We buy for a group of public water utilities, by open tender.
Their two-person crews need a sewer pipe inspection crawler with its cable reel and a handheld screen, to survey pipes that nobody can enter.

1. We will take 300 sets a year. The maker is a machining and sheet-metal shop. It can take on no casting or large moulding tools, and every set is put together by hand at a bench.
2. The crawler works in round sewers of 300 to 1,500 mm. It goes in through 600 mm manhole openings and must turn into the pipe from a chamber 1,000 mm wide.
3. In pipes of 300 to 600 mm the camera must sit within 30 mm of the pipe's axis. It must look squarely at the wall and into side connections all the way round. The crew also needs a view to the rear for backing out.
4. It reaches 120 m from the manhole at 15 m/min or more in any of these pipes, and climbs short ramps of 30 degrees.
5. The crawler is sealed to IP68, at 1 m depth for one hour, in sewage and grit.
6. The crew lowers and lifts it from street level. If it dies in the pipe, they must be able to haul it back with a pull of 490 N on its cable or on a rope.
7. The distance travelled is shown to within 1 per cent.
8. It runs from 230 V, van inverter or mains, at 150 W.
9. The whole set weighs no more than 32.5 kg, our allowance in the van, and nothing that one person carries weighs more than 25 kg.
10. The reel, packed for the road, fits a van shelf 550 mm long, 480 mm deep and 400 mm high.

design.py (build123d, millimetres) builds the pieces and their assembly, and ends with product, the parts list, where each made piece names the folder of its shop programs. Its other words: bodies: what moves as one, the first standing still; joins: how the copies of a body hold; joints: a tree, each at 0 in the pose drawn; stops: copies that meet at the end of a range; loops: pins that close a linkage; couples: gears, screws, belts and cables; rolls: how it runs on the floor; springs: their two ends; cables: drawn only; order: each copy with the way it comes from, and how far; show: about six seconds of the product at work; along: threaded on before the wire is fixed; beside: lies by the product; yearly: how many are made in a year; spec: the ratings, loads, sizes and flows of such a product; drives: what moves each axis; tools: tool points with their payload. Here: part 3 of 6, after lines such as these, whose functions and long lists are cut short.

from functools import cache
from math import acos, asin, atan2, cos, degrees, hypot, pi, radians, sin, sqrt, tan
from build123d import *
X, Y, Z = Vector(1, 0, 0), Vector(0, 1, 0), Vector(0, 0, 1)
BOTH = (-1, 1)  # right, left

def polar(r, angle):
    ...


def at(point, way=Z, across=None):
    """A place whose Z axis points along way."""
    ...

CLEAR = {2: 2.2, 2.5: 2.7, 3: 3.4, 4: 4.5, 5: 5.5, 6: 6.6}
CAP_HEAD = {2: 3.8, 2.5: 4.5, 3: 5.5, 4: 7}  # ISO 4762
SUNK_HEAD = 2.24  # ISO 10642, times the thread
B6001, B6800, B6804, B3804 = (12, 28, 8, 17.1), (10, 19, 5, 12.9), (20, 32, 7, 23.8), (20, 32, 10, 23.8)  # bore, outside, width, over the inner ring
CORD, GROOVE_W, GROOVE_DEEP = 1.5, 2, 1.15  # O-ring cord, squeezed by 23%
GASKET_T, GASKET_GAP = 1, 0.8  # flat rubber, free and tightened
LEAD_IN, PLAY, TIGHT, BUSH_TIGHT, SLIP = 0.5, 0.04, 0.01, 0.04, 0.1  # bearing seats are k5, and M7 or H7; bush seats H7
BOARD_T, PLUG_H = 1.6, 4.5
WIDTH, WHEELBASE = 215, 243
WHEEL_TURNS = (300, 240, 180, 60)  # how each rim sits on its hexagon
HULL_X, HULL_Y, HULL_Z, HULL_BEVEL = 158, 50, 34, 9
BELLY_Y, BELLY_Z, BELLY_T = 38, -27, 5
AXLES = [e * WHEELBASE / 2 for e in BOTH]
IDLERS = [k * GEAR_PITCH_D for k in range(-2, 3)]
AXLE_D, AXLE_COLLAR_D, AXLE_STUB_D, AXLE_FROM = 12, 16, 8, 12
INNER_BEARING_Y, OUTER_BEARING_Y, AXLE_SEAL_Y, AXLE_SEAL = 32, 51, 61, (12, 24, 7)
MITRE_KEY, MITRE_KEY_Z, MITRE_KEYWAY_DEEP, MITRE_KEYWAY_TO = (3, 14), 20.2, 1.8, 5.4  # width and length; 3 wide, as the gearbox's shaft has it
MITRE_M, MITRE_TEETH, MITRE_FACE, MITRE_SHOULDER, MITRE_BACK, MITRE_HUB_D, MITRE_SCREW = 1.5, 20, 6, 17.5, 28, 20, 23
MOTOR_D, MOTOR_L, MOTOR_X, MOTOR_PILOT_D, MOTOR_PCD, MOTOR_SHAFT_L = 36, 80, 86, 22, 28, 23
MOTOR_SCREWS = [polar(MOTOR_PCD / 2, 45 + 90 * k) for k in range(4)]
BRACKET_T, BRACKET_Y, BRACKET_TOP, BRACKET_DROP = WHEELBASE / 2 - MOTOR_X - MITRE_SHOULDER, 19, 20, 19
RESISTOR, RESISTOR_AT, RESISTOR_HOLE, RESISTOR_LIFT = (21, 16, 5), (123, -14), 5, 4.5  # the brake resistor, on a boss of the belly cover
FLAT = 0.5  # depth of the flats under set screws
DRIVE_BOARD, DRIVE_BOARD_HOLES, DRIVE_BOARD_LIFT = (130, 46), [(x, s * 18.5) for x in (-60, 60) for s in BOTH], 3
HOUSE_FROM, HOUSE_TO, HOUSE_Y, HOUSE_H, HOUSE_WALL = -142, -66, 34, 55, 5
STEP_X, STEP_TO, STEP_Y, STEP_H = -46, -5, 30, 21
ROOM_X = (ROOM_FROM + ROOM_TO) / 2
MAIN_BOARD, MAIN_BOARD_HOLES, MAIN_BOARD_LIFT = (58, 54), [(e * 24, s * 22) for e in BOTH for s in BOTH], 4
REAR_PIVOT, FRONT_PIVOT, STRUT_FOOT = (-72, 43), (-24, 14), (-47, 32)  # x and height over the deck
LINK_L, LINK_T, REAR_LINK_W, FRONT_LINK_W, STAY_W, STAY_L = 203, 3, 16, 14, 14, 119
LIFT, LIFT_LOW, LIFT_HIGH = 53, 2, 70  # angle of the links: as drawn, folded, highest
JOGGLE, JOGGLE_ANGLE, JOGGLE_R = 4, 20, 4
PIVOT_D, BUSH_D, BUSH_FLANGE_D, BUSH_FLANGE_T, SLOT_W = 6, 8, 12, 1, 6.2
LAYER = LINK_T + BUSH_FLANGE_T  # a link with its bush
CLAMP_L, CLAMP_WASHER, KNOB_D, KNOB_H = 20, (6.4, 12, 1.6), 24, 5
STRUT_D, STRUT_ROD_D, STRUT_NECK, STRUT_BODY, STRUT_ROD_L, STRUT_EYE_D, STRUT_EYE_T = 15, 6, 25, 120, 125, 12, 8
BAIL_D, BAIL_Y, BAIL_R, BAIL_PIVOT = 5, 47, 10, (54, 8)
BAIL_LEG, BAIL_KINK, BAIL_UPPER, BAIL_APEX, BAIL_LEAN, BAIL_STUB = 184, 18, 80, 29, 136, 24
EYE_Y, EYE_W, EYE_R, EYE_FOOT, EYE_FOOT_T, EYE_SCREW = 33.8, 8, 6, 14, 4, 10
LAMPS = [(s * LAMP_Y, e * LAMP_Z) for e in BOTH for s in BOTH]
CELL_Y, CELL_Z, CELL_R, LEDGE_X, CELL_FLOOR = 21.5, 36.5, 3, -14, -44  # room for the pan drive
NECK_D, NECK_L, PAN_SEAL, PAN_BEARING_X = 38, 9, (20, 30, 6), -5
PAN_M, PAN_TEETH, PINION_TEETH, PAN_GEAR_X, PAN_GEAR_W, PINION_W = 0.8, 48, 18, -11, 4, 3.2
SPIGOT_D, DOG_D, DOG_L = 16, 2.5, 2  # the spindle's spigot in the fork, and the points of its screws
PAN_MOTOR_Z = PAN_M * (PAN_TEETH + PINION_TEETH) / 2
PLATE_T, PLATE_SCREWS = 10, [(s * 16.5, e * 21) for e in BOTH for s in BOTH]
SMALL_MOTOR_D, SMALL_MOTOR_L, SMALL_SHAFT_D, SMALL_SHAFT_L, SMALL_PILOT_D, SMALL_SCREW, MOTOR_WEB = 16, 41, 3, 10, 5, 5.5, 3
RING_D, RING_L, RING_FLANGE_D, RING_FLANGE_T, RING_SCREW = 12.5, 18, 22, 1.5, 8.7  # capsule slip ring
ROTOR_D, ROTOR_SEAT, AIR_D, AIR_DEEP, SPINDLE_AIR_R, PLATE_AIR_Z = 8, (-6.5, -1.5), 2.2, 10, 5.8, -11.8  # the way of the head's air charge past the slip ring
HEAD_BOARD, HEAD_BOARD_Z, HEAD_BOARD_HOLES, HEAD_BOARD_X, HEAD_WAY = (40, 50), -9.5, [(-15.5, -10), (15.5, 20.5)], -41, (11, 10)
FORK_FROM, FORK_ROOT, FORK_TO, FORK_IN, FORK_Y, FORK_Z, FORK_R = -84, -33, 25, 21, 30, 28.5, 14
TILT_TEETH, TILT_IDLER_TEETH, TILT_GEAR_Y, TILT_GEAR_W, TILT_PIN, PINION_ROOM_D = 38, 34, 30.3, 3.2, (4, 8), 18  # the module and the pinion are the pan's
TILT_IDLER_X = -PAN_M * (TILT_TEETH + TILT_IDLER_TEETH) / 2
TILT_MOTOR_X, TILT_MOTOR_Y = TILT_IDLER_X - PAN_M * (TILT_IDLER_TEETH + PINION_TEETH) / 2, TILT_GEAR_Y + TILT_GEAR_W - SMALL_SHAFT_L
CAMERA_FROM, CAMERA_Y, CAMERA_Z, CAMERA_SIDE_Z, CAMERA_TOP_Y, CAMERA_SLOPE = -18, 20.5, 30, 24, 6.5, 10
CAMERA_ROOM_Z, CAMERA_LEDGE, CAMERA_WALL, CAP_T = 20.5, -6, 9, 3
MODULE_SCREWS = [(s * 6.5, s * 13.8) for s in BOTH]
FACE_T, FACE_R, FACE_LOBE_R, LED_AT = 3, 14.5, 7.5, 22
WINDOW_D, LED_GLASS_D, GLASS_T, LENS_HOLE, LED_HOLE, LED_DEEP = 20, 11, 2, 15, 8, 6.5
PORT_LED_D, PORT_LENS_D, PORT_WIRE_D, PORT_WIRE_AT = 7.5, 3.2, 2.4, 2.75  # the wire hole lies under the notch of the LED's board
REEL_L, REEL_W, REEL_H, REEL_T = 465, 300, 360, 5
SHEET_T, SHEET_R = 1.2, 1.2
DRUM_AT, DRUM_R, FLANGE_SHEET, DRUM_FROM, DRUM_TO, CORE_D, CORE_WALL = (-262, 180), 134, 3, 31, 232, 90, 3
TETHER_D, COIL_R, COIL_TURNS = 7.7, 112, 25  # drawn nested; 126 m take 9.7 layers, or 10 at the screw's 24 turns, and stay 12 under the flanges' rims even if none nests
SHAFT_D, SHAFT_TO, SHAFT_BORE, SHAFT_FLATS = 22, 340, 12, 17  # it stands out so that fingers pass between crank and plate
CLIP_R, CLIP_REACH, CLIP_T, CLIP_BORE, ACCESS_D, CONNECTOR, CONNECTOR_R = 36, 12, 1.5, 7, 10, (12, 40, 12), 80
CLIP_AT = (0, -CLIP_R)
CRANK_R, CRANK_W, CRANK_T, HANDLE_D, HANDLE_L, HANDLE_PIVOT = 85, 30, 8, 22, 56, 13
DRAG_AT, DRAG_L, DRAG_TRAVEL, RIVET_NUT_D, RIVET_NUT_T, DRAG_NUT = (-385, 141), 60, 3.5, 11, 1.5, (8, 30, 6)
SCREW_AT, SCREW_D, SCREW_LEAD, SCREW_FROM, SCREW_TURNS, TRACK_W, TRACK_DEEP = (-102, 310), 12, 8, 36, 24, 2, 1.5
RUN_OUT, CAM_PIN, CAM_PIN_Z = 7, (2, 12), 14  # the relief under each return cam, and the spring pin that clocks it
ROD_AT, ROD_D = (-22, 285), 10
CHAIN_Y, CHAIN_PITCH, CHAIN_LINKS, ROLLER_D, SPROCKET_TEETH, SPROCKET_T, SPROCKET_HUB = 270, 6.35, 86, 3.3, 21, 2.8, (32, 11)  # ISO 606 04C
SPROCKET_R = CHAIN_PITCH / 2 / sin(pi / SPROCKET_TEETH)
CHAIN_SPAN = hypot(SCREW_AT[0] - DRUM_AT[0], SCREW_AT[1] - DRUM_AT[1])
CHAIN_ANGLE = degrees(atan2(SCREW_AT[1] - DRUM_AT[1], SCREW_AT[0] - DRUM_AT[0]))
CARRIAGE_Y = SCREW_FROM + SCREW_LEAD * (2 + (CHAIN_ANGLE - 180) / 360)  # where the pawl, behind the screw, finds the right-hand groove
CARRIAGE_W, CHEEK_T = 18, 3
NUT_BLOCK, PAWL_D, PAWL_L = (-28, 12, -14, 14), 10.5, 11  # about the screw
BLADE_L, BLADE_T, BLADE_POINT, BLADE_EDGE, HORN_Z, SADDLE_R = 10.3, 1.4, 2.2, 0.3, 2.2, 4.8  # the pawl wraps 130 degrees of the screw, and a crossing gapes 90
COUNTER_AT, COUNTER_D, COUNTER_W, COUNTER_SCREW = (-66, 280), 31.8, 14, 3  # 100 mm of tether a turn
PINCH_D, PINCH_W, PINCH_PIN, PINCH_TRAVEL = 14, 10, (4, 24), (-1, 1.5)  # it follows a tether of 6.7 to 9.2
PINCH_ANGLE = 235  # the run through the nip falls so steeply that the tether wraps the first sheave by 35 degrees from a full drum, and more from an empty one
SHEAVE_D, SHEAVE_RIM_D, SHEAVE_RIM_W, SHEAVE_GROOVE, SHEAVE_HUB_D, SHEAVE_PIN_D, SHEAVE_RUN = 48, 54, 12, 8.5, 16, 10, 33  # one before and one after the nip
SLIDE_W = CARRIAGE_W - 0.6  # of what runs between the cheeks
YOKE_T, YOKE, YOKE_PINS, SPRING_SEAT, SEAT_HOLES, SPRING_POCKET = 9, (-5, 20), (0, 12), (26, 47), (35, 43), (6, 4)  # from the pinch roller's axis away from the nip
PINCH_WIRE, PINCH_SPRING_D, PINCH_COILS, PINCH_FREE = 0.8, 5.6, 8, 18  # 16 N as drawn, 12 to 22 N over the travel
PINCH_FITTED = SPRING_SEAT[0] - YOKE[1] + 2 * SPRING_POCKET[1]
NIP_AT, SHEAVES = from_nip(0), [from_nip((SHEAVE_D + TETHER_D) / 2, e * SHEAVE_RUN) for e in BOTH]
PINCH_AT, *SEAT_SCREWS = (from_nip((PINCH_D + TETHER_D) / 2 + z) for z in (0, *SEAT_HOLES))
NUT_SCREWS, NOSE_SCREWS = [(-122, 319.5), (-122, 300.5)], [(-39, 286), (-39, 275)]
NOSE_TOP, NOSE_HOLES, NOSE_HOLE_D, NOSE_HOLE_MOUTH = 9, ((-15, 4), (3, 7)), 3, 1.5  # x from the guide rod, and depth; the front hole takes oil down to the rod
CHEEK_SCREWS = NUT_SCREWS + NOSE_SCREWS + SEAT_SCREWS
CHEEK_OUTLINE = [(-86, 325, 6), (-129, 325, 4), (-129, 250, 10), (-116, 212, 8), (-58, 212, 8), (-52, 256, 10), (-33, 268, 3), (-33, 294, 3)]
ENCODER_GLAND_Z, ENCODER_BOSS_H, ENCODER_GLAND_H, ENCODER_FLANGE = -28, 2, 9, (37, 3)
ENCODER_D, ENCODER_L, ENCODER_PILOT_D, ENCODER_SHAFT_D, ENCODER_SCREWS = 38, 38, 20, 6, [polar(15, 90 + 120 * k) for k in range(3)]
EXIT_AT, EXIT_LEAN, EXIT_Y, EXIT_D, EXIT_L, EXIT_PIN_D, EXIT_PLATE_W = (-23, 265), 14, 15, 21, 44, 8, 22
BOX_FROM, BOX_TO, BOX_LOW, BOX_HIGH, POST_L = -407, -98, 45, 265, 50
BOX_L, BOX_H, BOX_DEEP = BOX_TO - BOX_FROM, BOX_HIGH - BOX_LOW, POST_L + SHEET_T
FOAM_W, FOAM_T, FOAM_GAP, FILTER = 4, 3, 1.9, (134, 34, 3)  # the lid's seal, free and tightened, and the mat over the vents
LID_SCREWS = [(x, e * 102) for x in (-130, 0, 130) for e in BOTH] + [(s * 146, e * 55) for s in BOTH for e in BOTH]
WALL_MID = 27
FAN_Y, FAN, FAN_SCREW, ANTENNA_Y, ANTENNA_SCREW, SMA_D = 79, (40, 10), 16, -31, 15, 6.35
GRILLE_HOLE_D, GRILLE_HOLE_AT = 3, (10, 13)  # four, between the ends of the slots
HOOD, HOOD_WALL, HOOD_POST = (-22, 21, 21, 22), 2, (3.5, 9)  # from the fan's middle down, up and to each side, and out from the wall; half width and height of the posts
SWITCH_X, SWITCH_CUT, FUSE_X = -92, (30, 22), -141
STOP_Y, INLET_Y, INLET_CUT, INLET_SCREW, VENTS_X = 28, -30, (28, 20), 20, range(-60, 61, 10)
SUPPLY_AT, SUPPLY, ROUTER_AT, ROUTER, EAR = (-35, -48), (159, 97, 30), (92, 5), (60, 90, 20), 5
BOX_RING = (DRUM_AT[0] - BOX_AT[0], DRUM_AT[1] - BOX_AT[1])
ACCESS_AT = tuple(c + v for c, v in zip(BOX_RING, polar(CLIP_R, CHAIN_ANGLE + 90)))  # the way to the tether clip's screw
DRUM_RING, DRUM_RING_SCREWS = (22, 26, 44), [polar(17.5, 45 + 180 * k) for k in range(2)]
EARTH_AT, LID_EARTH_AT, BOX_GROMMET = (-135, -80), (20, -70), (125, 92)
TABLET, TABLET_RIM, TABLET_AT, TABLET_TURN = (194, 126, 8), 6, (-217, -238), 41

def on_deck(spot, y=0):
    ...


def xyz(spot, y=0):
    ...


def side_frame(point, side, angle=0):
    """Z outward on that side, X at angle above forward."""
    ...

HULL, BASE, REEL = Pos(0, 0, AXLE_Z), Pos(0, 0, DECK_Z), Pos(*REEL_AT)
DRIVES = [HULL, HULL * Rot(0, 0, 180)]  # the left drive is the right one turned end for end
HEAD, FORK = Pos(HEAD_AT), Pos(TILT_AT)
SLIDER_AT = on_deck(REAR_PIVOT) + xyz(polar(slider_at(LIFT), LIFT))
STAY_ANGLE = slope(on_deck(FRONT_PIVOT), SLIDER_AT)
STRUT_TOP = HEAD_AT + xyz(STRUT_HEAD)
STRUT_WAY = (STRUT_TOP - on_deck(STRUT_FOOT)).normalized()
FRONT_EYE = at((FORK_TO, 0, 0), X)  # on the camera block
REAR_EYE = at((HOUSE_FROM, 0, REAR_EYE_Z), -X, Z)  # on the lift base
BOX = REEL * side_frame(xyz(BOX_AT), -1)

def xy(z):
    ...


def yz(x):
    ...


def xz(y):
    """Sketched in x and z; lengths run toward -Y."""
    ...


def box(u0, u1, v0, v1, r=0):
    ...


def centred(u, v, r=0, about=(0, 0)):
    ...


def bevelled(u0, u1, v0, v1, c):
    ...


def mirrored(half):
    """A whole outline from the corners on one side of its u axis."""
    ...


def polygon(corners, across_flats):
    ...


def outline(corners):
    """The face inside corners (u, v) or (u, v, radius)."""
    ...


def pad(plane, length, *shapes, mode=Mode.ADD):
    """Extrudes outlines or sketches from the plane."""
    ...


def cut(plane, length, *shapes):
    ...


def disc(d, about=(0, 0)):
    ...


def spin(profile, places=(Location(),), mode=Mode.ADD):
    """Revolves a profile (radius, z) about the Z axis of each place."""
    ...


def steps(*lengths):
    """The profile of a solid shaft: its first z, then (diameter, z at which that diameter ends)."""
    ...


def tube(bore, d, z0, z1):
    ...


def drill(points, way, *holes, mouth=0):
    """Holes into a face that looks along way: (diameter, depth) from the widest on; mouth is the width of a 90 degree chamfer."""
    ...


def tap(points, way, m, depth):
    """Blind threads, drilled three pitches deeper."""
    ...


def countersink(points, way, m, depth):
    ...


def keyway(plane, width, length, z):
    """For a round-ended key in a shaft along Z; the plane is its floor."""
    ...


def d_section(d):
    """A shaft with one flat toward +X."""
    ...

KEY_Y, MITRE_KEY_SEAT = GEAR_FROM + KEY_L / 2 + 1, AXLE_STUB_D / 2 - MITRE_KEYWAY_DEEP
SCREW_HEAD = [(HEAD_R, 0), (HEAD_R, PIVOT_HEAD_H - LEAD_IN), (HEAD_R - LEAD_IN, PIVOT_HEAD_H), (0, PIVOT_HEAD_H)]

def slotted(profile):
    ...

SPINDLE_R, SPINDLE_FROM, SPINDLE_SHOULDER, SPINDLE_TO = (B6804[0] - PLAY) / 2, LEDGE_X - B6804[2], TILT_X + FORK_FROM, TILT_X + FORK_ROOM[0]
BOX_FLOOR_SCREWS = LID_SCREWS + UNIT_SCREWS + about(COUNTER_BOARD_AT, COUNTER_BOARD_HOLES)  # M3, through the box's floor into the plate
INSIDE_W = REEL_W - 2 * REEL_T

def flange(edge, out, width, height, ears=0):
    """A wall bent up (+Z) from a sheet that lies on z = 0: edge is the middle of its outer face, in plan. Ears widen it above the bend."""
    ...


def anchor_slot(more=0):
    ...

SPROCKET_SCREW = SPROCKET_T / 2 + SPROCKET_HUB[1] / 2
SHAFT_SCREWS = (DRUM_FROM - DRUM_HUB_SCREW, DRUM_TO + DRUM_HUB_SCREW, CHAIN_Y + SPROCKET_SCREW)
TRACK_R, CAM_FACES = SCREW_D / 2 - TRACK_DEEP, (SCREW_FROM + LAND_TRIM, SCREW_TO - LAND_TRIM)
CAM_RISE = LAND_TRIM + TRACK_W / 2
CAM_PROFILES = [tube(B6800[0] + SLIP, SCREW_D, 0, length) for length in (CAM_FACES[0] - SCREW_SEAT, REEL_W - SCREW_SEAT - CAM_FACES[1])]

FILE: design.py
def return_cam(profile):
    """A sleeve from the lands to the bearing. Two helical ramps carry the grooves' outer flanks on, without a step, until they meet on +X;
    the pawl's horns ride on both and swing it from one hand to the other. Z toward the bearing."""
    spin(profile)
    section = Plane.XZ * outline(box(TRACK_R, SCREW_D / 2 + 1, -1, CAM_RISE))
    for left in (False, True):
        ramp = Edge.make_helix(SCREW_LEAD, SCREW_LEAD / 2, TRACK_R, lefthand=left)
        start = Pos(0, 0, -0.45 * SCREW_LEAD) * Rot(0, 0, 162 if left else -162)
        half = Solid.extrude(xy(-1) * outline(box(-SCREW_D, SCREW_D, 0, SCREW_D if left else -SCREW_D)), Z * SCREW_LEAD)
        add(start * Solid.sweep(section, Wire([ramp]), is_frenet=True) & half, mode=Mode.SUBTRACT)
    drill([(SCREW_D / 2 + 1, 0, CAM_PIN_Z)], X, (CAM_PIN[0], SCREW_D + 2))


def make_near_return_cam():
    with BuildPart() as cam:
        return_cam(CAM_PROFILES[0])
    return cam.part


def make_far_return_cam():
    """The sprocket's set screw passes through it."""
    with BuildPart() as cam:
        return_cam(CAM_PROFILES[1])
        drill([(SCREW_D / 2, 0, SHAFT_SCREWS[2] - CAM_FACES[1])], X, (CLEAR[6], SCREW_D / 2))
    return cam.part


def make_guide_rod():
    with BuildPart() as rod:
        spin(steps(0, (ROD_D, INSIDE_W)))
        for z, way in ((0, -Z), (INSIDE_W, Z)):
            tap([(0, 0, z)], way, 5, 12.5)
    return rod.part


def from_centre(centre, spots):
    return [(u - centre[0], v - centre[1], *rest) for u, v, *rest in spots]


def cheek_plate(top):
    """What both sides of the carriage have, about the measuring wheel's axis; the slot guides and stops the pinch yoke's pins."""
    r, w = PINCH_PIN[0] / 2, PINCH_PIN[0] / 2 + 0.15
    slot = outline(box(PINCH_TRAVEL[0] - r, YOKE_PINS[1] + PINCH_TRAVEL[1] + r, -w, w, w))
    pad(xy(0), CHEEK_T, from_centre(COUNTER_AT, CHEEK_OUTLINE + top))
    cut(xy(0), CHEEK_T, Pos(*from_centre(COUNTER_AT, [PINCH_AT])[0]) * Rot(0, 0, PINCH_ANGLE) * slot)
    for d, spots in ((SCREW_D + 2, [SCREW_AT]), (CLEAR[3], CHEEK_SCREWS), (CLEAR[5], SHEAVES)):
        cut(xy(0), CHEEK_T, *(disc(d, p) for p in from_centre(COUNTER_AT, spots)))


def make_cheek():
    """Carries the encoder."""
    with BuildPart() as cheek:
        cheek_plate([(-62, 302, 10)])
        cut(xy(0), CHEEK_T, disc(ENCODER_PILOT_D + 0.2))
        countersink([(*p, CHEEK_T) for p in ENCODER_SCREWS], Z, 3, CHEEK_T)
    return cheek.part


def make_open_cheek():
    """Cut away round the measuring wheel, whose knurl is brushed clean from this side."""
    with BuildPart() as cheek:
        cheek_plate([(-46, 294, 3), (-46, 261, 18), (-86, 261, 18)])
    return cheek.part


PAWL_BACK = SCREW_D / 2 + 0.2 + PAWL_L


def make_nut_block():
    """: slides on the traverse screw and holds the pawl."""
    with BuildPart() as block:
        pad(xy(-CARRIAGE_W / 2), CARRIAGE_W, box(*NUT_BLOCK, 3))
        drill([(0, 0, CARRIAGE_W / 2)], Z, (SCREW_D + 0.2, CARRIAGE_W), mouth=LEAD_IN)
        drill([(NUT_BLOCK[0], 0, 0)], -X, (12, -NUT_BLOCK[0] - PAWL_BACK + 2), (PAWL_D, -NUT_BLOCK[0]))
        drill([(*p, CARRIAGE_W / 2) for p in from_centre(SCREW_AT, NUT_SCREWS)], Z, (3, CARRIAGE_W))
    return block.part


PAWL_PROFILE = steps(HORN_Z, (PAWL_D - 0.1, PAWL_BACK))


def make_pawl():
    """: its blade is a crescent with pointed horns, which saddles the groove's root and bridges the crossings. Z outward from the screw's axis."""
    half = [(BLADE_L / 2, BLADE_EDGE / 2), (BLADE_L / 2 - BLADE_POINT, BLADE_T / 2)]
    with BuildPart() as pawl:
        spin(PAWL_PROFILE)
        cut(xy(HORN_Z), PAWL_BACK - PAWL_L - HORN_Z, disc(2 * PAWL_D) - outline(mirrored(half + [(-u, v) for u, v in reversed(half)])))
        cut(xz(BLADE_T), 2 * BLADE_T, disc(2 * SADDLE_R))
    return pawl.part


EXIT_DOWN = xyz(polar(1, -90 - EXIT_LEAN))
EXIT_ALONG = xyz(polar(1, -EXIT_LEAN))
EXIT_SCREWS = [(e * 5.5, 0) for e in BOTH]


def make_nose_block():
    """Rides loosely on the guide rod, which only keeps the carriage from turning; the exit rollers hang under it."""
    sole = lambda run: (EXIT_AT[0] + run * EXIT_ALONG.X, EXIT_AT[1] + run * EXIT_ALONG.Z)
    rear, front = sole(-22), sole(11)
    with BuildPart() as block:
        pad(xy(-CARRIAGE_W / 2), CARRIAGE_W, from_centre(ROD_AT, [rear, front, (front[0], ROD_AT[1] + NOSE_TOP, 2), (rear[0], ROD_AT[1] + NOSE_TOP, 2)]))
        drill([(0, 0, CARRIAGE_W / 2)], Z, (ROD_D + 0.5, CARRIAGE_W), mouth=LEAD_IN)
        for x, depth in NOSE_HOLES:
            drill([(x, NOSE_TOP, 0)], Y, (NOSE_HOLE_D, depth), mouth=NOSE_HOLE_MOUTH)
        drill([(*p, CARRIAGE_W / 2) for p in from_centre(ROD_AT, NOSE_SCREWS)], Z, (3, CARRIAGE_W))
        tap([(*p, 0) for p in from_centre(ROD_AT, [sole(run) for run, _ in EXIT_SCREWS])], (EXIT_DOWN.X, EXIT_DOWN.Z, 0), 3, 8)
    return block.part


def make_roller_plate():
    """Z down."""
    with BuildPart() as plate:
        pad(xy(0), CHEEK_T, centred(EXIT_PLATE_W / 2, EXIT_Y + EXIT_PLATE_W / 2, EXIT_PLATE_W / 2))
        cut(xy(0), CHEEK_T, *(disc(CLEAR[3], (0, s * EXIT_Y)) for s in BOTH))
        countersink([(*p, CHEEK_T) for p in EXIT_SCREWS], Z, 3, CHEEK_T)
    return plate.part


EXIT_ROLLER_PROFILE = [(EXIT_PIN_D / 2, 0), (EXIT_D / 2 - 1, 0), (EXIT_D / 2, 8), (EXIT_D / 2, EXIT_L - 14), (EXIT_D / 2 - 2, EXIT_L), (EXIT_PIN_D / 2, EXIT_L)]
EXIT_PIN_PROFILE = [(0, 0), (EXIT_PIN_D / 2 - LEAD_IN, 0), (EXIT_PIN_D / 2 - 0.05, LEAD_IN), (EXIT_PIN_D / 2 - 0.05, EXIT_L + 0.6), (6, EXIT_L + 0.6), (6, EXIT_L + 2), (0, EXIT_L + 2)]
SHEAVE_HALF = [(SHEAVE_D / 2, SHEAVE_GROOVE / 2), (SHEAVE_RIM_D / 2, SHEAVE_GROOVE / 2), (SHEAVE_RIM_D / 2, SHEAVE_RIM_W / 2), (SHEAVE_HUB_D / 2, SHEAVE_RIM_W / 2), (SHEAVE_HUB_D / 2, SLIDE_W / 2),
               ((SHEAVE_PIN_D + SLIP) / 2, SLIDE_W / 2)]
SHEAVE_PROFILE, PINCH_PROFILE = mirrored(SHEAVE_HALF), tube(PINCH_PIN[0] + SLIP, PINCH_D, 0, PINCH_W)
COUNTER_PROFILE = [(ENCODER_SHAFT_D / 2, 0), (COUNTER_D / 2 - 1, 0), (COUNTER_D / 2, 1), (COUNTER_D / 2, COUNTER_W - 1), (COUNTER_D / 2 - 1, COUNTER_W), (ENCODER_SHAFT_D / 2, COUNTER_W)]


def make_exit_roller():
    with BuildPart() as roller:
        spin(EXIT_ROLLER_PROFILE)
    return roller.part


def make_roller_pin():
    with BuildPart() as pin:
        spin(EXIT_PIN_PROFILE)
        tap([(0, 0, 0)], -Z, 3, 8)
    return pin.part


def make_sheave():
    """. As large as the room between the drum's flanges and the exit rollers allows: 7.2 tether diameters across the tether's middle."""
    with BuildPart() as sheave:
        spin(SHEAVE_PROFILE)
    return sheave.part


def make_pinch_roller():
    with BuildPart() as roller:
        spin(PINCH_PROFILE)
    return roller.part


def make_pinch_yoke():
    """: its two pins slide in the cheeks, and the first carries the pinch roller. Z away from the nip."""
    with BuildPart() as yoke:
        pad(xy(YOKE[0]), YOKE[1] - YOKE[0], centred(YOKE_T / 2, SLIDE_W / 2))
        cut(yz(-YOKE_T / 2), YOKE_T, box(-PINCH_W / 2 - 0.3, PINCH_W / 2 + 0.3, 2 * YOKE[0], PINCH_D / 2 + 1.3, 2.2))
        drill([(0, SLIDE_W / 2, z) for z in YOKE_PINS], Y, (PINCH_PIN[0] - SLIP / 2, SLIDE_W))
        drill([(0, 0, YOKE[1])], Z, SPRING_POCKET)
    return yoke.part


def make_spring_seat():
    with BuildPart() as block:
        pad(xy(SPRING_SEAT[0]), SPRING_SEAT[1] - SPRING_SEAT[0], centred(YOKE_T / 2, CARRIAGE_W / 2))
        drill([(0, CARRIAGE_W / 2, z) for z in SEAT_HOLES], Y, (3, CARRIAGE_W))
        drill([(0, 0, SPRING_SEAT[0])], -Z, SPRING_POCKET)
    return block.part


def make_pinch_spring():
    with BuildPart() as spring:
        spin(tube(PINCH_SPRING_D - 2 * PINCH_WIRE, PINCH_SPRING_D, 0, PINCH_FITTED))
    return spring.part


def make_measuring_wheel():
    """Knurled; it rolls on the straight tether between the sheaves, and its set screw lies beside the track."""
    with BuildPart() as wheel:
        spin(COUNTER_PROFILE)
        drill([(COUNTER_D / 2, 0, COUNTER_SCREW)], X, (CLEAR[3], 4), (3, COUNTER_D / 2))
    return wheel.part


# ---- Control box
FAN_SCREWS = [(FAN_Y + s * FAN_SCREW, WALL_MID + e * FAN_SCREW) for s in BOTH for e in BOTH]
ANTENNA_SCREWS = [(ANTENNA_Y + s * ANTENNA_SCREW, WALL_MID) for s in BOTH]
INLET_SCREWS = [(INLET_Y + s * INLET_SCREW, WALL_MID) for s in BOTH]


def make_control_box():
    u, v, r = BOX_L / 2, BOX_H / 2, SHEET_R + SHEET_T
    with BuildPart() as tray:
        pad(xy(0), SHEET_T, centred(u - r, v - r))
        for s in BOTH:
            flange((s * u, 0), X * s, 2 * (v - r), BOX_DEEP - FOAM_GAP, SHEET_R - 0.2)
            flange((0, s * v), Y * s, 2 * (u - r), BOX_DEEP - FOAM_GAP, SHEET_R - 0.2)
        cut(xy(0), SHEET_T, disc(16, BOX_RING), disc(8, BOX_GROMMET), disc(ACCESS_D, ACCESS_AT), disc(CLEAR[4], EARTH_AT), *(disc(CLEAR[3], p) for p in BOX_FLOOR_SCREWS))
        grille = [centred(2.5, half, 2.5, (FAN_Y + y, WALL_MID)) for y, half in ((-13.5, 11), (-4.5, 17.5), (4.5, 17.5), (13.5, 11))]
        grille += [disc(GRILLE_HOLE_D, (FAN_Y + s * GRILLE_HOLE_AT[0], WALL_MID + e * GRILLE_HOLE_AT[1])) for s in BOTH for e in BOTH]
        cut(yz(u), -SHEET_T, *grille, disc(10, (ANTENNA_Y, WALL_MID)), *(disc(CLEAR[3], p) for p in FAN_SCREWS + ANTENNA_SCREWS))
        cut(yz(-u), SHEET_T, disc(22.3, (STOP_Y, WALL_MID)), centred(INLET_CUT[0] / 2, INLET_CUT[1] / 2, 2, (INLET_Y, WALL_MID)), *(disc(CLEAR[3], p) for p in INLET_SCREWS))
        cut(xz(v), SHEET_T, centred(SWITCH_CUT[0] / 2, SWITCH_CUT[1] / 2, 0, (SWITCH_X, WALL_MID)), disc(12.2, (FUSE_X, WALL_MID)))
        cut(xz(-v), -SHEET_T, *(centred(2, 15, 2, (x, WALL_MID)) for x in VENTS_X))
    return tray.part


def make_box_lid():
    with BuildPart() as lid:
        pad(xy(0), SHEET_T, centred(BOX_L / 2, BOX_H / 2, 2))
        cut(xy(0), SHEET_T, *(disc(CLEAR[3], p) for p in LID_SCREWS))
        drill([(*LID_EARTH_AT, SHEET_T)], Z, (4, SHEET_T))  # for a flush clinch stud M4
    return lid.part


def make_fan_hood():
    """Milled from one block and open only downward, where it leaves the air more room than the grille does; the fan's screws end in its posts. Z outward from the box's wall, X up."""
    low, top, side, out = HOOD
    half, height = HOOD_POST
    inside = side - HOOD_WALL
    with BuildPart() as hood:
        pad(xy(0), out, [(low, -side), (top, -side, 4), (top, side, 4), (low, side)])
        cut(xy(0), out - HOOD_WALL, [(low - 1, -inside), (top - HOOD_WALL, -inside, 3), (top - HOOD_WALL, inside, 3), (low - 1, inside)])
        pad(xy(0), height, *(box(e * FAN_SCREW - half, e * FAN_SCREW + half, s * (FAN_SCREW - half), s * (inside + 0.5)) for e in BOTH for s in BOTH))
        tap([(*p, 0) for p in FAN_CORNERS], -Z, 3, 6)
    return hood.part


# ---- Standard parts; a screw's origin lies under its head, or on top of a sunk one
def turned(profile):
    with BuildPart() as piece:
        spin(profile)
    return piece.part


def screw(m, length, head, key):
    """head: its corners from the shank up to the top face; key: the hexagon socket's width."""
    with BuildPart() as piece:
        spin([(0, -length), (0.38 * m, -length), (m / 2, 0.12 * m - length), *head, (0, head[-1][1])])
        cut(xy(head[-1][1]), -0.4 * m, polygon(6, key))
    return piece.part


@cache
def make_cap_screw(m, length):
    r = CAP_HEAD[m] / 2
    return screw(m, length, [(m / 2, 0), (r, 0), (r, 0.9 * m), (r - 0.1 * m, m)], 0.8 * m)


@cache
def make_button_screw(m, length):
    return screw(m, length, [(m / 2, 0), (0.95 * m, 0), (0.95 * m, 0.08 * m), (0.75 * m, 0.42 * m, 0.6 * m), (0.38 * m, 0.55 * m)], 0.6 * m)


@cache
def make_sunk_screw(m, length):
    return screw(m, length, [(m / 2, (1 - SUNK_HEAD) * m / 2), (SUNK_HEAD * m / 2, 0)], 0.6 * m)


@cache
def make_set_screw(m, length):
    return screw(m, length, [(m / 2, 0)], m / 2)


def make_dog_screw():
    """ISO 4028 M4 x 12."""
    with BuildPart() as piece:
        spin(steps(-12, (DOG_D, DOG_L - 12), (4, 0)))
        cut(xy(0), -1.6, polygon(6, 2))
    return piece.part


CLAMP_SHANK = [(0, -CLAMP_L), (2.4, -CLAMP_L), (3, 0.6 - CLAMP_L), (3, 0)]


def make_clamp_screw():
    """ISO 1207 M6."""
    return slotted(CLAMP_SHANK + SCREW_HEAD)


def make_lock_screw():
    """DIN 653 M6; its knurl is left off."""
    return turned(CLAMP_SHANK + bevelled(-KNOB_D / 2, KNOB_D / 2, 0, KNOB_H, LEAD_IN)[1:5] + [(0, KNOB_H)])


def make_jam_screw():
    """Its nylon tip keeps the clamp screw at its setting."""
    return slotted([(0, -10), (2, -10), (2, 0), (4, 0), (4, 4, 1.5), (0, 4)])


@cache
def make_disc_spring(bore, d, t, height):
    """As fitted, with its inner edge on z = 0."""
    return turned([(bore / 2, 0), (bore / 2 + 0.4, 0), (d / 2, height - t), (d / 2, height), (d / 2 - 0.4, height), (bore / 2, t)])


@cache
def make_nut(m, flats, height):
    with BuildPart() as nut:
        pad(xy(0), height, polygon(6, flats))
        drill([(0, 0, height)], Z, (m, height))
    return nut.part


@cache
def make_lock_nut(m, flats, steel, height):
    """ISO 10511."""
    with BuildPart() as nut:
        pad(xy(0), steel, polygon(6, flats))
        spin([(0, steel), (0.47 * flats, steel), (0.4 * flats, height), (0, height)])
        drill([(0, 0, height)], Z, (m, height))
    return nut.part


def make_clinch_stud():
    """Its flush head is left off."""
    return turned([(0, 0), (2, 0), (2, 9.5), (1.55, 10), (0, 10)])


def make_rivet_nut():
    """M8; the bulge that setting raises behind the plate is left off."""
    return turned([(4, -15), (RIVET_NUT_D / 2, -15), (RIVET_NUT_D / 2, 0), (7.5, 0), (7.5, RIVET_NUT_T), (4, RIVET_NUT_T)])


def make_clinch_nut():
    return turned([(2, -0.9), (2.7, -0.9), (2.7, 0), (3.95, 0), (3.95, 2), (2, 2)])


def make_post():
    """Hexagon spacer M3, a stud below and a thread above."""
    with BuildPart() as post:
        pad(xy(0), POST_L, polygon(6, 5.5))
        pad(xy(0), -6, disc(3))
        drill([(0, 0, POST_L)], Z, (3, 8))
    return post.part


@cache
def make_sleeve(bore, d, length):
    return turned(tube(bore, d, 0, length))


@cache
def make_pin(d, length):
    return turned([(0, 0), (0.4 * d, 0), (d / 2, d / 10), (d / 2, length - d / 10), (0.4 * d, length), (0, length)])


def make_pull_dowel():
    """A screw M2.5 in its free end draws it out."""
    plain = make_pin(4, 28)
    with BuildPart() as dowel:
        add(plain)
        drill([(0, 0, 28)], Z, (2.5, 6))
    return dowel.part


@cache
def make_inner_ring(bearing):
    return turned(bevelled(bearing[0] / 2, bearing[3] / 2, 0, bearing[2], 0.3))


@cache
def make_outer_ring(bearing):
    bore, d, width, inner = bearing
    return turned([(inner / 2 + 0.1, 0.3), (d / 2 - 2, 0.3), (d / 2 - 2, 0), (d / 2 - 0.3, 0), (d / 2, 0.3), (d / 2, width - 0.3), (d / 2 - 0.3, width), (d / 2 - 2, width),
                   (d / 2 - 2, width - 0.3), (inner / 2 + 0.1, width - 0.3)])


@cache
def make_lip_seal(bore, d, width):
    """Type DC, with a sprung lip to each side: the water's pressure closes the outer one, and the test pressure the inner one."""
    half = [(bore / 2, 0.5), (bore / 2 + 1.5, 0.5), (bore / 2 + 1.5, width / 2 - 0.75), (d / 2 - 1.5, width / 2 - 0.75), (d / 2 - 1.5, 0), (d / 2, 0)]
    return turned(half + [(r, width - z) for r, z in reversed(half)])


@cache
def make_o_ring(bore):
    with BuildPart() as ring:
        Torus((bore + CORD) / 2, CORD / 2)
    return ring.part


@cache
def make_cover_seal(u, v, r):
    """An O-ring as it lies in a groove round a rounded rectangle."""
    path = outline(centred(u, v, r)).outer_wire()
    with BuildPart() as ring:
        with BuildSketch(Plane(path @ 0, z_dir=path % 0)):
            Circle(CORD / 2)
        sweep(path=path)
    return ring.part


@cache
def make_key(width, length):
    with BuildPart() as key:
        pad(yz(0), width, centred(width / 2, length / 2, width / 2))
    return key.part


def make_pivot_bush():
    r = (BUSH_D + BUSH_TIGHT) / 2
    return turned([(PIVOT_D / 2, 0.05), (BUSH_FLANGE_D / 2, 0.05), (BUSH_FLANGE_D / 2, BUSH_FLANGE_T), (r, BUSH_FLANGE_T), (r, LAYER), (PIVOT_D / 2, LAYER)])


def make_gland():
    with BuildPart() as gland:
        spin([(3.55, -8), (6, -8), (6, 5.5), (8.3, 5.5), (8.3, 17), (6, 22), (3.55, 22)])
        pad(xy(0), 3.5, outline(polygon(6, 15)) - disc(10))
    return gland.part


# ---- Bought units
MITRE_R = MITRE_M * MITRE_TEETH / 2


def make_mitre_gear():
    """. The pitch cone's apex lies at the origin; keyway and set screw lie on -Y."""
    cone = MITRE_R * sqrt(2)
    toe = 1 - MITRE_FACE / cone
    heel = lambda up, side=0, f=1: Vector(MITRE_R + up / sqrt(2), side, MITRE_R - up / sqrt(2)) * f
    flank = [(-1.5 * MITRE_M, 0.93 * MITRE_M), (-0.6 * MITRE_M, 0.88 * MITRE_M), (0, 0.72 * MITRE_M), (0.5 * MITRE_M, 0.53 * MITRE_M), (MITRE_M, 0.29 * MITRE_M)]
    tooth = Solid.make_loft([Wire.make_polygon([heel(up, side, f) for up, side in mirrored(flank)]) for f in (toe, 1)], ruled=True)
    rz, hub = lambda v: (v.X, v.Z), (MITRE_HUB_D - PLAY) / 2
    with BuildPart() as gear:
        spin([(AXLE_STUB_D / 2, heel(-2 * MITRE_M, 0, toe).Z), rz(heel(-2 * MITRE_M, 0, toe)), rz(heel(-1.25 * MITRE_M, 0, toe)), rz(heel(-1.25 * MITRE_M)), rz(heel(-2 * MITRE_M)),
              (B3804[3] / 2, heel(-2 * MITRE_M).Z), (B3804[3] / 2, MITRE_SHOULDER), (hub, MITRE_SHOULDER), (hub, MITRE_BACK), (AXLE_STUB_D / 2, MITRE_BACK)])
        with PolarLocations(0, MITRE_TEETH):
            add(tooth)
        cut(xy(0), MITRE_BACK, box(-MITRE_KEY[0] / 2, MITRE_KEY[0] / 2, -MITRE_KEYWAY_TO, 0))
        drill([(0, -MITRE_HUB_D / 2, MITRE_SCREW)], -Y, (4, MITRE_HUB_D / 2))
    return gear.part

def make_drive_motor():
    """: gearbox, motor and Hall sensor cap."""
    with BuildPart() as motor:
        spin(steps(-MOTOR_L, (MOTOR_D - 4, 5 - MOTOR_L), (MOTOR_D, -39), (MOTOR_D - 1, -37), (MOTOR_D, 0), (MOTOR_PILOT_D - PLAY, 2)))
        spin(steps(-10.1, (MOTOR_PILOT_D, -5.9), (AXLE_STUB_D + 0.1, 2)), mode=Mode.SUBTRACT)
        drill([(*p, 0) for p in MOTOR_SCREWS], Z, (3, 6))
    return motor.part


def make_drive_shaft():
    """: with the last planet carrier, which holds it in the gearbox."""
    with BuildPart() as shaft:
        spin(steps(-10, (MOTOR_PILOT_D - 2, -6), (AXLE_STUB_D - PLAY, MOTOR_SHAFT_L)))
        keyway(xz(-MITRE_KEY_SEAT), *MITRE_KEY, WHEELBASE / 2 - MOTOR_X - MITRE_KEY_Z)
    return shaft.part


def make_small_motor():
    """: gearbox, motor and encoder."""
    with BuildPart() as motor:
        spin(steps(-SMALL_MOTOR_L, (SMALL_MOTOR_D - 1.5, -17), (SMALL_MOTOR_D, 0), (SMALL_PILOT_D, 1)))
        drill([(0, 0, 1)], Z, (SMALL_SHAFT_D + 0.1, 6))
        drill([(s * SMALL_SCREW, 0, 0) for s in BOTH], Z, (2, 4))
    return motor.part


def make_small_shaft():
    with BuildPart() as shaft:
        spin(steps(-5, (SMALL_SHAFT_D, 2)))
        pad(xy(2), SMALL_SHAFT_L - 2, d_section(SMALL_SHAFT_D))
    return shaft.part


def make_slip_ring(d, length, flange_d, screws, m):
    """. The flange lies on z = 0 to RING_FLANGE_T, the body runs to length."""
    with BuildPart() as ring:
        spin(steps(0, (flange_d, RING_FLANGE_T), (d, length)))
        drill([(0, 0, length)], Z, (5.1, length))
        drill([(*p, RING_FLANGE_T) for p in screws], Z, (CLEAR[m], RING_FLANGE_T))
    return ring.part


def make_pan_rotor():
    """: its end sits in the spindle's bore."""
    return turned(steps(-1, (8, -0.05), (5, RING_L + 0.05), (ROTOR_D - SLIP, RING_L + 6)))


def make_drum_rotor():
    """: its end sits in the drum shaft's bore."""
    return turned(steps(-12, (SHAFT_BORE - 0.1, -0.05), (5, DRUM_RING[1] + 0.05), (8, DRUM_RING[1] + 1)))


def make_grommet():
    return turned([(2, -REEL_T - 1.5), (4.8, -REEL_T - 1.5), (4.8, -REEL_T), (4, -REEL_T), (4, SHEET_T), (5.5, SHEET_T), (5.5, SHEET_T + 1.5), (2, SHEET_T + 1.5)])


def make_access_plug():
    """. Z into the box, from its floor."""
    return turned(steps(-SHEET_T - 1.5, (ACCESS_D + 1.6, -SHEET_T), (ACCESS_D, 0), (ACCESS_D + 4, 1.5)))


def make_lid_seal():
    """. It is drawn free, and the box's walls sink into it."""
    with BuildPart() as seal:
        pad(xy(0), -FOAM_T, centred(BOX_L / 2, BOX_H / 2, 2))
        cut(xy(0), -FOAM_T, centred(BOX_L / 2 - FOAM_W, BOX_H / 2 - FOAM_W))
    return seal.part


def strut_eye():
    pad(xz(STRUT_EYE_T / 2), STRUT_EYE_T, disc(STRUT_EYE_D))
    drill([(0, STRUT_EYE_T / 2, 0)], Y, (BUSH_D, STRUT_EYE_T))


def make_strut_tube():
    with BuildPart() as strut:
        spin([(0, 4), (3.5, 4), (3.5, STRUT_NECK), (STRUT_D / 2, STRUT_NECK + 2), (STRUT_D / 2, STRUT_BODY, 3), (STRUT_ROD_D / 2 + 0.05, STRUT_BODY), (STRUT_ROD_D / 2 + 0.05, STRUT_NECK + 5), (0, STRUT_NECK + 5)])
        strut_eye()
    return strut.part


def make_strut_rod():
    with BuildPart() as rod:
        spin(steps(-STRUT_ROD_L, (STRUT_ROD_D, -4)))
        strut_eye()
    return rod.part


def make_led(d):
    """A power LED with its lens on a round aluminium board."""
    return turned([(0, 0), (d / 2, 0), (d / 2, 1.6), (d / 3, 1.6), (d / 2.4, d / 2.4), (0, d / 2.4)])


def make_port_led():
    """Its two leads come through the notch on -Y to the pads beside the lens."""
    r, w = PORT_LENS_D / 2, PORT_WIRE_D / 2 + 0.2
    with BuildPart() as led:
        spin([(0, 0), (PORT_LED_D / 2, 0), (PORT_LED_D / 2, BOARD_T), (r, BOARD_T), (r, BOARD_T + 2.5, r - 0.2), (0, BOARD_T + 2.5)])
        cut(xy(0), BOARD_T, box(-w, w, -PORT_LED_D, -r - 0.2, 0.8))
    return led.part


@cache
def make_disc(d, thickness):
    return turned(steps(0, (d, thickness)))


def make_front_camera():
    """: sensor board and M12 lens. Z forward from the board's front face."""
    with BuildPart() as camera:
        pad(xy(0), -BOARD_T, centred(10, 16.5, 2))
        pad(xy(0), 10, centred(7.5, 7.5, 1))
        spin(steps(10, (12, 20), (14, 27)))
        drill([(*p, 0) for p in MODULE_SCREWS], Z, (CLEAR[2], BOARD_T))
    return camera.part


def make_rear_camera():
    """. Z outward from its lens."""
    return turned(steps(-22, (LENS_HOLE - 0.1, 0)))


def make_block(size, ears=False):
    """A closed electronic unit or a pad."""
    with BuildPart() as unit:
        pad(xy(0), size[2], centred(size[0] / 2, size[1] / 2, 2))
        if ears:
            pad(xy(0), RING_FLANGE_T, centred(size[0] / 2 + 2 * EAR, 10, 2))
            drill([(s * (size[0] / 2 + EAR), 0, RING_FLANGE_T) for s in BOTH], Z, (CLEAR[3], RING_FLANGE_T))
    return unit.part


def make_brake_resistor():
    with BuildPart() as resistor:
        pad(xy(0), RESISTOR[2], centred(RESISTOR[0] / 2, RESISTOR[1] / 2, 1))
        drill([(RESISTOR_HOLE, 0, RESISTOR[2])], Z, (CLEAR[3], RESISTOR[2]))
    return resistor.part


def make_socket():
    """: takes the tether's plug, and its pull through the coupling thread."""
    with BuildPart() as socket:
        spin(steps(-14, (20, 0), (34, 5), (30, 21)))
        drill([(0, 0, 21)], Z, (22, 13))
        cut(xy(8), 13, box(0, 12.5, -1.5, 1.5))  # keyway
    return socket.part


def make_tow_eye():
    with BuildPart() as eye:
        spin([(0, -9), (3, -9), (3, 0), (7, 0), (5, 5), (0, 5)])
        with Locations(at((0, 0, 13), X)):
            Torus(9, 2.5)
    return eye.part


def make_valve():
    with BuildPart() as valve:
        spin(steps(-5, (8, 0), (9, 9)))
        pad(xy(0), 3, polygon(6, 11))
    return valve.part


def make_sprocket(bore):
    """A gap and the set screw lie on +X."""
    with BuildSketch() as teeth:
        Circle(SPROCKET_R + 1.6)
        seat = ROLLER_D / 2 + 0.2
        with PolarLocations(SPROCKET_R, SPROCKET_TEETH):
            add(outline([(-seat / sin(radians(25)), 0, seat), (3, -3.4), (3, 3.4)]), mode=Mode.SUBTRACT)
    with BuildPart() as sprocket:
        pad(xy(-SPROCKET_T / 2), SPROCKET_T, teeth.sketch)
        pad(xy(SPROCKET_T / 2), SPROCKET_HUB[1], disc(SPROCKET_HUB[0]))
        drill([(0, 0, SPROCKET_T / 2 + SPROCKET_HUB[1])], Z, (bore + PLAY, SPROCKET_T + SPROCKET_HUB[1]))
        drill([(SPROCKET_HUB[0] / 2, 0, SPROCKET_SCREW)], X, (6, SPROCKET_HUB[0] / 2))
    return sprocket.part


def make_chain():
    """Rollers between two rows of plates; the drum's sprocket lies at the origin, the screw's on +X."""
    def spot(k):
        half = pi * SPROCKET_R + CHAIN_SPAN
        run = k * 2 * half / CHAIN_LINKS
        far, run = divmod(run + pi * SPROCKET_R / 2, half)
        u, v = polar(SPROCKET_R, 90 + degrees(run / SPROCKET_R)) if run < pi * SPROCKET_R else (run - pi * SPROCKET_R, -SPROCKET_R)
        return Vector(CHAIN_SPAN - u, -v) if far % 2 else Vector(u, v)
    pins = [spot(k) for k in range(CHAIN_LINKS)]
    def edge(s):  # the plates are waisted between the pins
        points = []
        for before, p, after in zip(pins[-1:] + pins, pins, pins[1:] + pins[:1]):
            points += [p + Z.cross(after - before).normalized() * (2.9 * s), (p + after) / 2 + Z.cross(after - p).normalized() * (1.9 * s)]
        return Wire.make_polygon(points)
    with BuildPart() as chain:
        for s in BOTH:
            pad(xy(s * 1.6), s * 1.5, Face(edge(-1), [edge(1)]))
        pad(xy(-1.6), 3.2, *(disc(ROLLER_D, (p.X, p.Y)) for p in pins))
    return chain.part


def make_tether():
    """The wound pack; only its outer layer shows single turns."""
    pitch = (DRUM_TO - DRUM_FROM - 0.2) / COIL_TURNS
    with BuildPart() as pack:
        with BuildSketch(Plane.XZ):
            add(outline(tube(CORE_D, 2 * COIL_R - TETHER_D + 2, 0.1, DRUM_TO - DRUM_FROM - 0.1)))
            with Locations(*((COIL_R - TETHER_D / 2, 0.1 + (k + 0.5) * pitch) for k in range(COIL_TURNS))):
                Circle(TETHER_D / 2 - 0.05)
        revolve(axis=Axis.Z)
    return pack.part


def make_plug():
    """Spring guard, gland nut, body and fluted coupling nut; it hangs from z = 0. The tether's aramid is potted in the body, so that cores and contacts take no pull."""
    guard = [c for k in range(13) for c in ((5.3, -6 - 3 * k), (6.6, -7.5 - 3 * k))]
    with BuildPart() as plug:
        spin([(TETHER_D / 2, 0), (7.3, 0), (7.3, -6), *guard, (5.3, -45), (8.5, -45), (8.5, -57), (11.5, -59), (11.5, -92), (15.5, -92), (15.5, -88), (18, -88, 1), (19, -99), (19, -114, 2),
              (15, -114), (15, -98), (0, -98), (0, -70), (TETHER_D / 2, -70)])
        pad(xy(-49), -7, outline(polygon(6, 18)) - disc(12))
        cut(xy(-95), -19, *(disc(7, polar(21, 36 * k)) for k in range(10)))
    return plug.part


def make_encoder():
    """Z along the shaft, from the face; the lead leaves toward +Y."""
    r, t = ENCODER_FLANGE[0] / 2, ENCODER_FLANGE[1]
    with BuildPart() as encoder:
        spin([(0, -ENCODER_L), (ENCODER_D / 2, -ENCODER_L, 2), (ENCODER_D / 2, -t), (r, -t), (r, 0), (ENCODER_PILOT_D / 2, 0), (ENCODER_PILOT_D / 2, CHEEK_T), (0, CHEEK_T)])
        spin(steps(ENCODER_D / 2 - 2, (12, ENCODER_D / 2 + ENCODER_BOSS_H)), [at((0, 0, ENCODER_GLAND_Z), Y)])
        drill([(0, 0, CHEEK_T)], Z, (ENCODER_SHAFT_D + 0.1, 12))
        drill([(*p, 0) for p in ENCODER_SCREWS], Z, (3, 7))
    return encoder.part


def make_encoder_gland():
    with BuildPart() as gland:
        spin([(2, 0), (4.5, 0), (4.5, ENCODER_GLAND_H, 1.5), (2, ENCODER_GLAND_H)])
        for z, height in ((0, 2), (3, 4)):
            pad(xy(z), height, outline(polygon(6, 10)) - disc(6))
    return gland.part


def make_encoder_shaft():
    with BuildPart() as shaft:
        spin(steps(CHEEK_T - 12, (ENCODER_SHAFT_D - PLAY, 18)))
        cut(xy(6), 12, box(ENCODER_SHAFT_D / 2 - FLAT, ENCODER_SHAFT_D, -ENCODER_SHAFT_D, ENCODER_SHAFT_D))
    return shaft.part


def make_handle():
    with BuildPart() as foot:
        spin(steps(-CRANK_T, (6, 0), (18, HANDLE_PIVOT + 7)))
        cut(xy(HANDLE_PIVOT - 6.1), 14, box(-10, 6.1, -4.1, 4.1))
        pad(xz(5), 10, disc(4, (0, HANDLE_PIVOT)))
    return foot.part


def make_grip():
    """. It lies folded toward -X while the crawler draws the tether off."""
    with BuildPart() as grip:
        spin([(0, 0), (7, 0), (7, 5), (HANDLE_D / 2, HANDLE_L * 0.7, 30), (HANDLE_D / 2 - 2, HANDLE_L, 4), (0, HANDLE_L)], [at((-10, 0, 0), -X)])
        pad(xz(4), 8, [(-11, -5), (-6, -6), (6, -6, 6), (6, 6, 6), (-6, 6), (-11, 5)])
        drill([(0, 4, 0)], Y, (4.1, 8))
    return grip.part


def make_tether_clip():
    """. Its screw stands at the origin; the tether runs along X, and is squeezed by a tenth."""
    r = CLIP_BORE / 2 + CLIP_T
    with BuildPart() as clip:
        pad(yz(-6), 12, [(-5, 0), (CLIP_REACH + r, 0, r), (CLIP_REACH + r, 2 * r, r), (CLIP_REACH - r, 2 * r, r), (CLIP_REACH - r, CLIP_T), (-5, CLIP_T)])
        cut(yz(-6), 12, disc(CLIP_BORE, (CLIP_REACH, r)))
        drill([(0, 0, CLIP_T)], Z, (CLEAR[4], CLIP_T))
    return clip.part


def make_slot_liner():
    with BuildPart() as liner:
        pad(xy(0), FLANGE_SHEET, anchor_slot())
        pad(xy(FLANGE_SHEET), 1, anchor_slot(2))
        cut(xy(0), FLANGE_SHEET + 1, anchor_slot(-1))
    return liner.part


def make_drag_screw():
    """: its tip, at z = 0, presses the drag spring."""
    with BuildPart() as drag:
        spin(steps(0, (8, DRAG_L), (24, DRAG_L + 12)))
        cut(xy(DRAG_L), 12, *(disc(8, polar(14, 60 * k)) for k in range(6)))
    return drag.part


def make_fan():
    """Z into the box, from the wall."""
    size, depth = FAN
    with BuildPart() as fan:
        pad(xy(0), depth, centred(size / 2, size / 2, 3))
        cut(xy(0), depth, disc(size - 2) - disc(20) - outline(centred(size, 1)) - outline(centred(1, size)))
        drill([(s * FAN_SCREW, e * FAN_SCREW, depth) for s in BOTH for e in BOTH], Z, (CLEAR[3], depth))
    return fan.part


def make_antenna_base():
    """RP-SMA socket, 1/4-36. Z outward, X up."""
    with BuildPart() as base:
        pad(xy(0), 2, [(-ANTENNA_SCREW - 9, 0, 4), (0, -16, 12), (ANTENNA_SCREW + 9, 0, 4), (0, 16, 12)])
        spin(steps(-8, (9.5, 2), (13, 4), (SMA_D, 9)))
        drill([(s * ANTENNA_SCREW, 0, 2) for s in BOTH], Z, (CLEAR[3], 2))
    return base.part


def make_antenna():
    """Folded up along the wall."""
    with BuildPart() as antenna:
        spin(steps(4, (11, 11), (9, 19)))
        spin([(0, -8), (5, -8, 2), (5, 12), (4, 80, 3), (0, 80)], [at((0, 0, 16), X)])
        drill([(0, 0, 4)], -Z, (SMA_D, 6))
    return antenna.part


def panel_unit(front, body, depth):
    """A bezel before the wall, whose outer face is z = 0, and a body through its cut-out."""
    pad(xy(0), 2, front)
    pad(xy(0), -depth, body)


def make_mains_switch():
    u, v = SWITCH_CUT[0] / 2, SWITCH_CUT[1] / 2
    with BuildPart() as switch:
        panel_unit(centred(u + 4, v + 3, 3), centred(u - 0.1, v - 0.1), 20)
        pad(xz(v), 2 * v, [(-u - 1, 2), (u + 1, 2), (u + 1, 6, 1), (0, 8), (-u - 1, 13, 1)])
        pad(xy(-SHEET_T), -1, centred(u + 0.3, 4))  # barbs
    return switch.part


def make_inlet():
    """: IEC 60320 C14."""
    u, v = INLET_CUT[0] / 2, INLET_CUT[1] / 2
    with BuildPart() as inlet:
        panel_unit(centred(INLET_SCREW + 5, v + 1.5, 5), centred(u - 0.2, v - 0.2, 2), 22)
        cut(xy(2), -17, [(-12.2, -8.2), (12.2, -8.2), (12.2, 3.5), (7.5, 8.2), (-7.5, 8.2), (-12.2, 3.5)])
        drill([(s * INLET_SCREW, 0, 2) for s in BOTH], Z, (CLEAR[3], 2))
    return inlet.part


def make_fuse_holder():
    return turned([(0, -28), (6, -28), (6, 0), (8, 0), (8, 3), (7, 3), (7, 13, 3), (0, 13)])


def make_stop_button():
    """Its contact block is."""
    return turned([(0, -36), (11, -36), (11, 0), (14.5, 0), (14.5, 8), (9, 8), (9, 16), (19, 16), (19, 27, 8), (0, 29)])


def make_tablet():
    """Z toward the viewer."""
    with BuildPart() as tablet:
        pad(xy(0), -TABLET[2], centred(TABLET[0] / 2, TABLET[1] / 2, 8))
        cut(xy(0), -1, centred(TABLET[0] / 2 - TABLET_RIM + 1, TABLET[1] / 2 - TABLET_RIM + 1, 4))
    return tablet.part


def make_screen():
    with BuildPart() as screen:
        pad(xy(0), -1, centred(TABLET[0] / 2 - TABLET_RIM, TABLET[1] / 2 - TABLET_RIM, 3))
    return screen.part


# ---- Where the copies lie
def up(z):
    return Pos(0, 0, z)


def spread(frame, spots, z=0, way=Z):
    return [frame * at((*p, z), way) for p in spots]


STUBS = [d * side_frame((x, 0, 0), -1) for d in DRIVES for x in AXLES]  # right rear, right front, left front, left rear
WHEELS = [stub * Rot(0, 0, turn) for stub, turn in zip(STUBS, WHEEL_TURNS)]
IDLER_POSTS = [d * side_frame((x, 0, 0), -1) for d in DRIVES for x in IDLERS]
SIDES = [d * side_frame((0, -HULL_Y, 0), -1) for d in DRIVES]
MOTORS = [d * at((-MOTOR_X, 0, 0), -X, -Y) for d in DRIVES]
HALF_TOOTH = 180 / MITRE_TEETH
MITRES = STUBS[::2] + [d * at((AXLES[0], 0, 0), X) * Rot(0, 0, HALF_TOOTH) for d in DRIVES]
AXLE_BEARINGS = [stub * up(y) for y in (INNER_BEARING_Y, OUTER_BEARING_Y) for stub in STUBS]
BELLY = HULL * up(BELLY_Z)
DRIVE_PCB, MAIN_PCB = BELLY * up(DRIVE_BOARD_LIFT), BASE * Pos(ROOM_X, 0, MAIN_BOARD_LIFT)
BRAKE = BELLY * Pos(*RESISTOR_AT, RESISTOR_LIFT)
MITRE_BEARINGS = [m * up(BRACKET_T - B3804[2]) for m in MOTORS]
SQUEEZE = GROOVE_DEEP / 2
REAR_LINKS = [side_frame(on_deck(REAR_PIVOT, s * (HOUSE_Y + BUSH_FLANGE_T)), s, LIFT) for s in BOTH]
FRONT_LINKS = [side_frame(on_deck(FRONT_PIVOT, s * (STEP_Y + LAYER + BUSH_FLANGE_T)), s, LIFT) for s in BOTH]
STAYS = [side_frame(on_deck(FRONT_PIVOT, s * (STEP_Y + BUSH_FLANGE_T)), s, STAY_ANGLE) for s in BOTH]
LOW_END, HIGH_END = up(-BUSH_FLANGE_T), Pos(LINK_L, 0, -JOGGLE - BUSH_FLANGE_T)
CLAMPS = [p * Pos(STAY_L, 0, LINK_T - JOGGLE + BUSH_FLANGE_T) for p in STAYS]  # on the rear links' inner faces
BRIDGE = side_frame(SLIDER_AT, -1, STAY_ANGLE)
STRUT_ENDS = [on_deck(STRUT_FOOT), STRUT_TOP]
STRUT = [at(p, STRUT_WAY, Y.cross(STRUT_WAY)) for p in STRUT_ENDS]
BAIL = at(on_deck(BAIL_PIVOT), xyz(polar(1, BAIL_LEAN + 90)), xyz(polar(1, BAIL_LEAN)))
BAIL_EYES = [BASE * Pos(BAIL_PIVOT[0], s * EYE_Y, 0) for s in BOTH]
PAN = HEAD * at((0, 0, 0), X)  # Z forward, Y up
LAMP_CUPS = spread(PAN, LAMPS)
PAN_BEARINGS = [PAN * up(x) for x in (PAN_BEARING_X, SPINDLE_FROM)]
PAN_RING = PAN * up(LEDGE_X - PLATE_T - RING_FLANGE_T)
HEAD_PCB = PAN * Pos(0, HEAD_BOARD_Z, HEAD_BOARD_X)
SMALL_MOTORS = [PAN * Pos(0, PAN_MOTOR_Z, LEDGE_X - MOTOR_WEB), FORK * at((TILT_MOTOR_X, -TILT_MOTOR_Y, 0), -Y, Z)]
TILT_SHAFT = SMALL_MOTORS[1] * Rot(0, 0, 180 / PINION_TEETH)
PINIONS = [p * up(SMALL_SHAFT_L - PINION_W) for p in (SMALL_MOTORS[0], TILT_SHAFT)]
TILT_IDLER = FORK * side_frame((TILT_IDLER_X, -TILT_GEAR_Y, 0), -1, 180 / TILT_IDLER_TEETH)
TRUNNIONS = [FORK * Rot(0, 0, turn) * side_frame((0, 0, 0), -1) for turn in (0, 180)]
FORK_COVERS = [FORK * side_frame((0, s * FORK_Y, 0), s) for s in BOTH]
EYES = [FORK * FRONT_EYE, BASE * REAR_EYE]
PORTS = [eye * Rot(0, 0, turn) * Pos(0, LED_AT) for eye in EYES for turn in (180, 0)]
CAP = FORK * at((CAMERA_FROM - GASKET_GAP, 0, 0), -X, -Y)
MODULE = FORK * at((CAMERA_LEDGE, 0, 0), X)

PLATES = [REEL * side_frame((0, y, 0), -1) for y in (REEL_T, REEL_W)]
DRUM = REEL * side_frame(xyz(DRUM_AT), 1, CHAIN_ANGLE + 180)
TRAVERSE = REEL * side_frame(xyz(SCREW_AT), 1, CHAIN_ANGLE)
DRUM_HUBS = [DRUM * up(DRUM_FROM) * Rot(180, 0, 0), DRUM * up(DRUM_TO)]
CRANK = DRUM * up(SHAFT_TO - CRANK_T)
HANDLE = CRANK * Pos(CRANK_R, 0, CRANK_T)
CLIP = DRUM_HUBS[0] * Pos(*CLIP_AT, FLANGE_SHEET) * Rot(0, 0, 180)
DRAG = REEL * at(xyz(DRAG_AT, REEL_W), Y)
DRAG_PAD = DRAG * up(DRUM_TO + FLANGE_SHEET - REEL_W)
EXIT = REEL * at(xyz(EXIT_AT, CARRIAGE_Y), EXIT_DOWN, EXIT_ALONG)
EXIT_POSTS = [EXIT * Pos(0, s * EXIT_Y) for s in BOTH]
HELIX_ANGLE = degrees(atan2(SCREW_LEAD, pi * (SCREW_D - TRACK_DEEP)))
PAWL = REEL * at(xyz(SCREW_AT, CARRIAGE_Y), -X, (0, *polar(1, 90 - HELIX_ANGLE)))
FLOOR = BOX * up(SHEET_T)
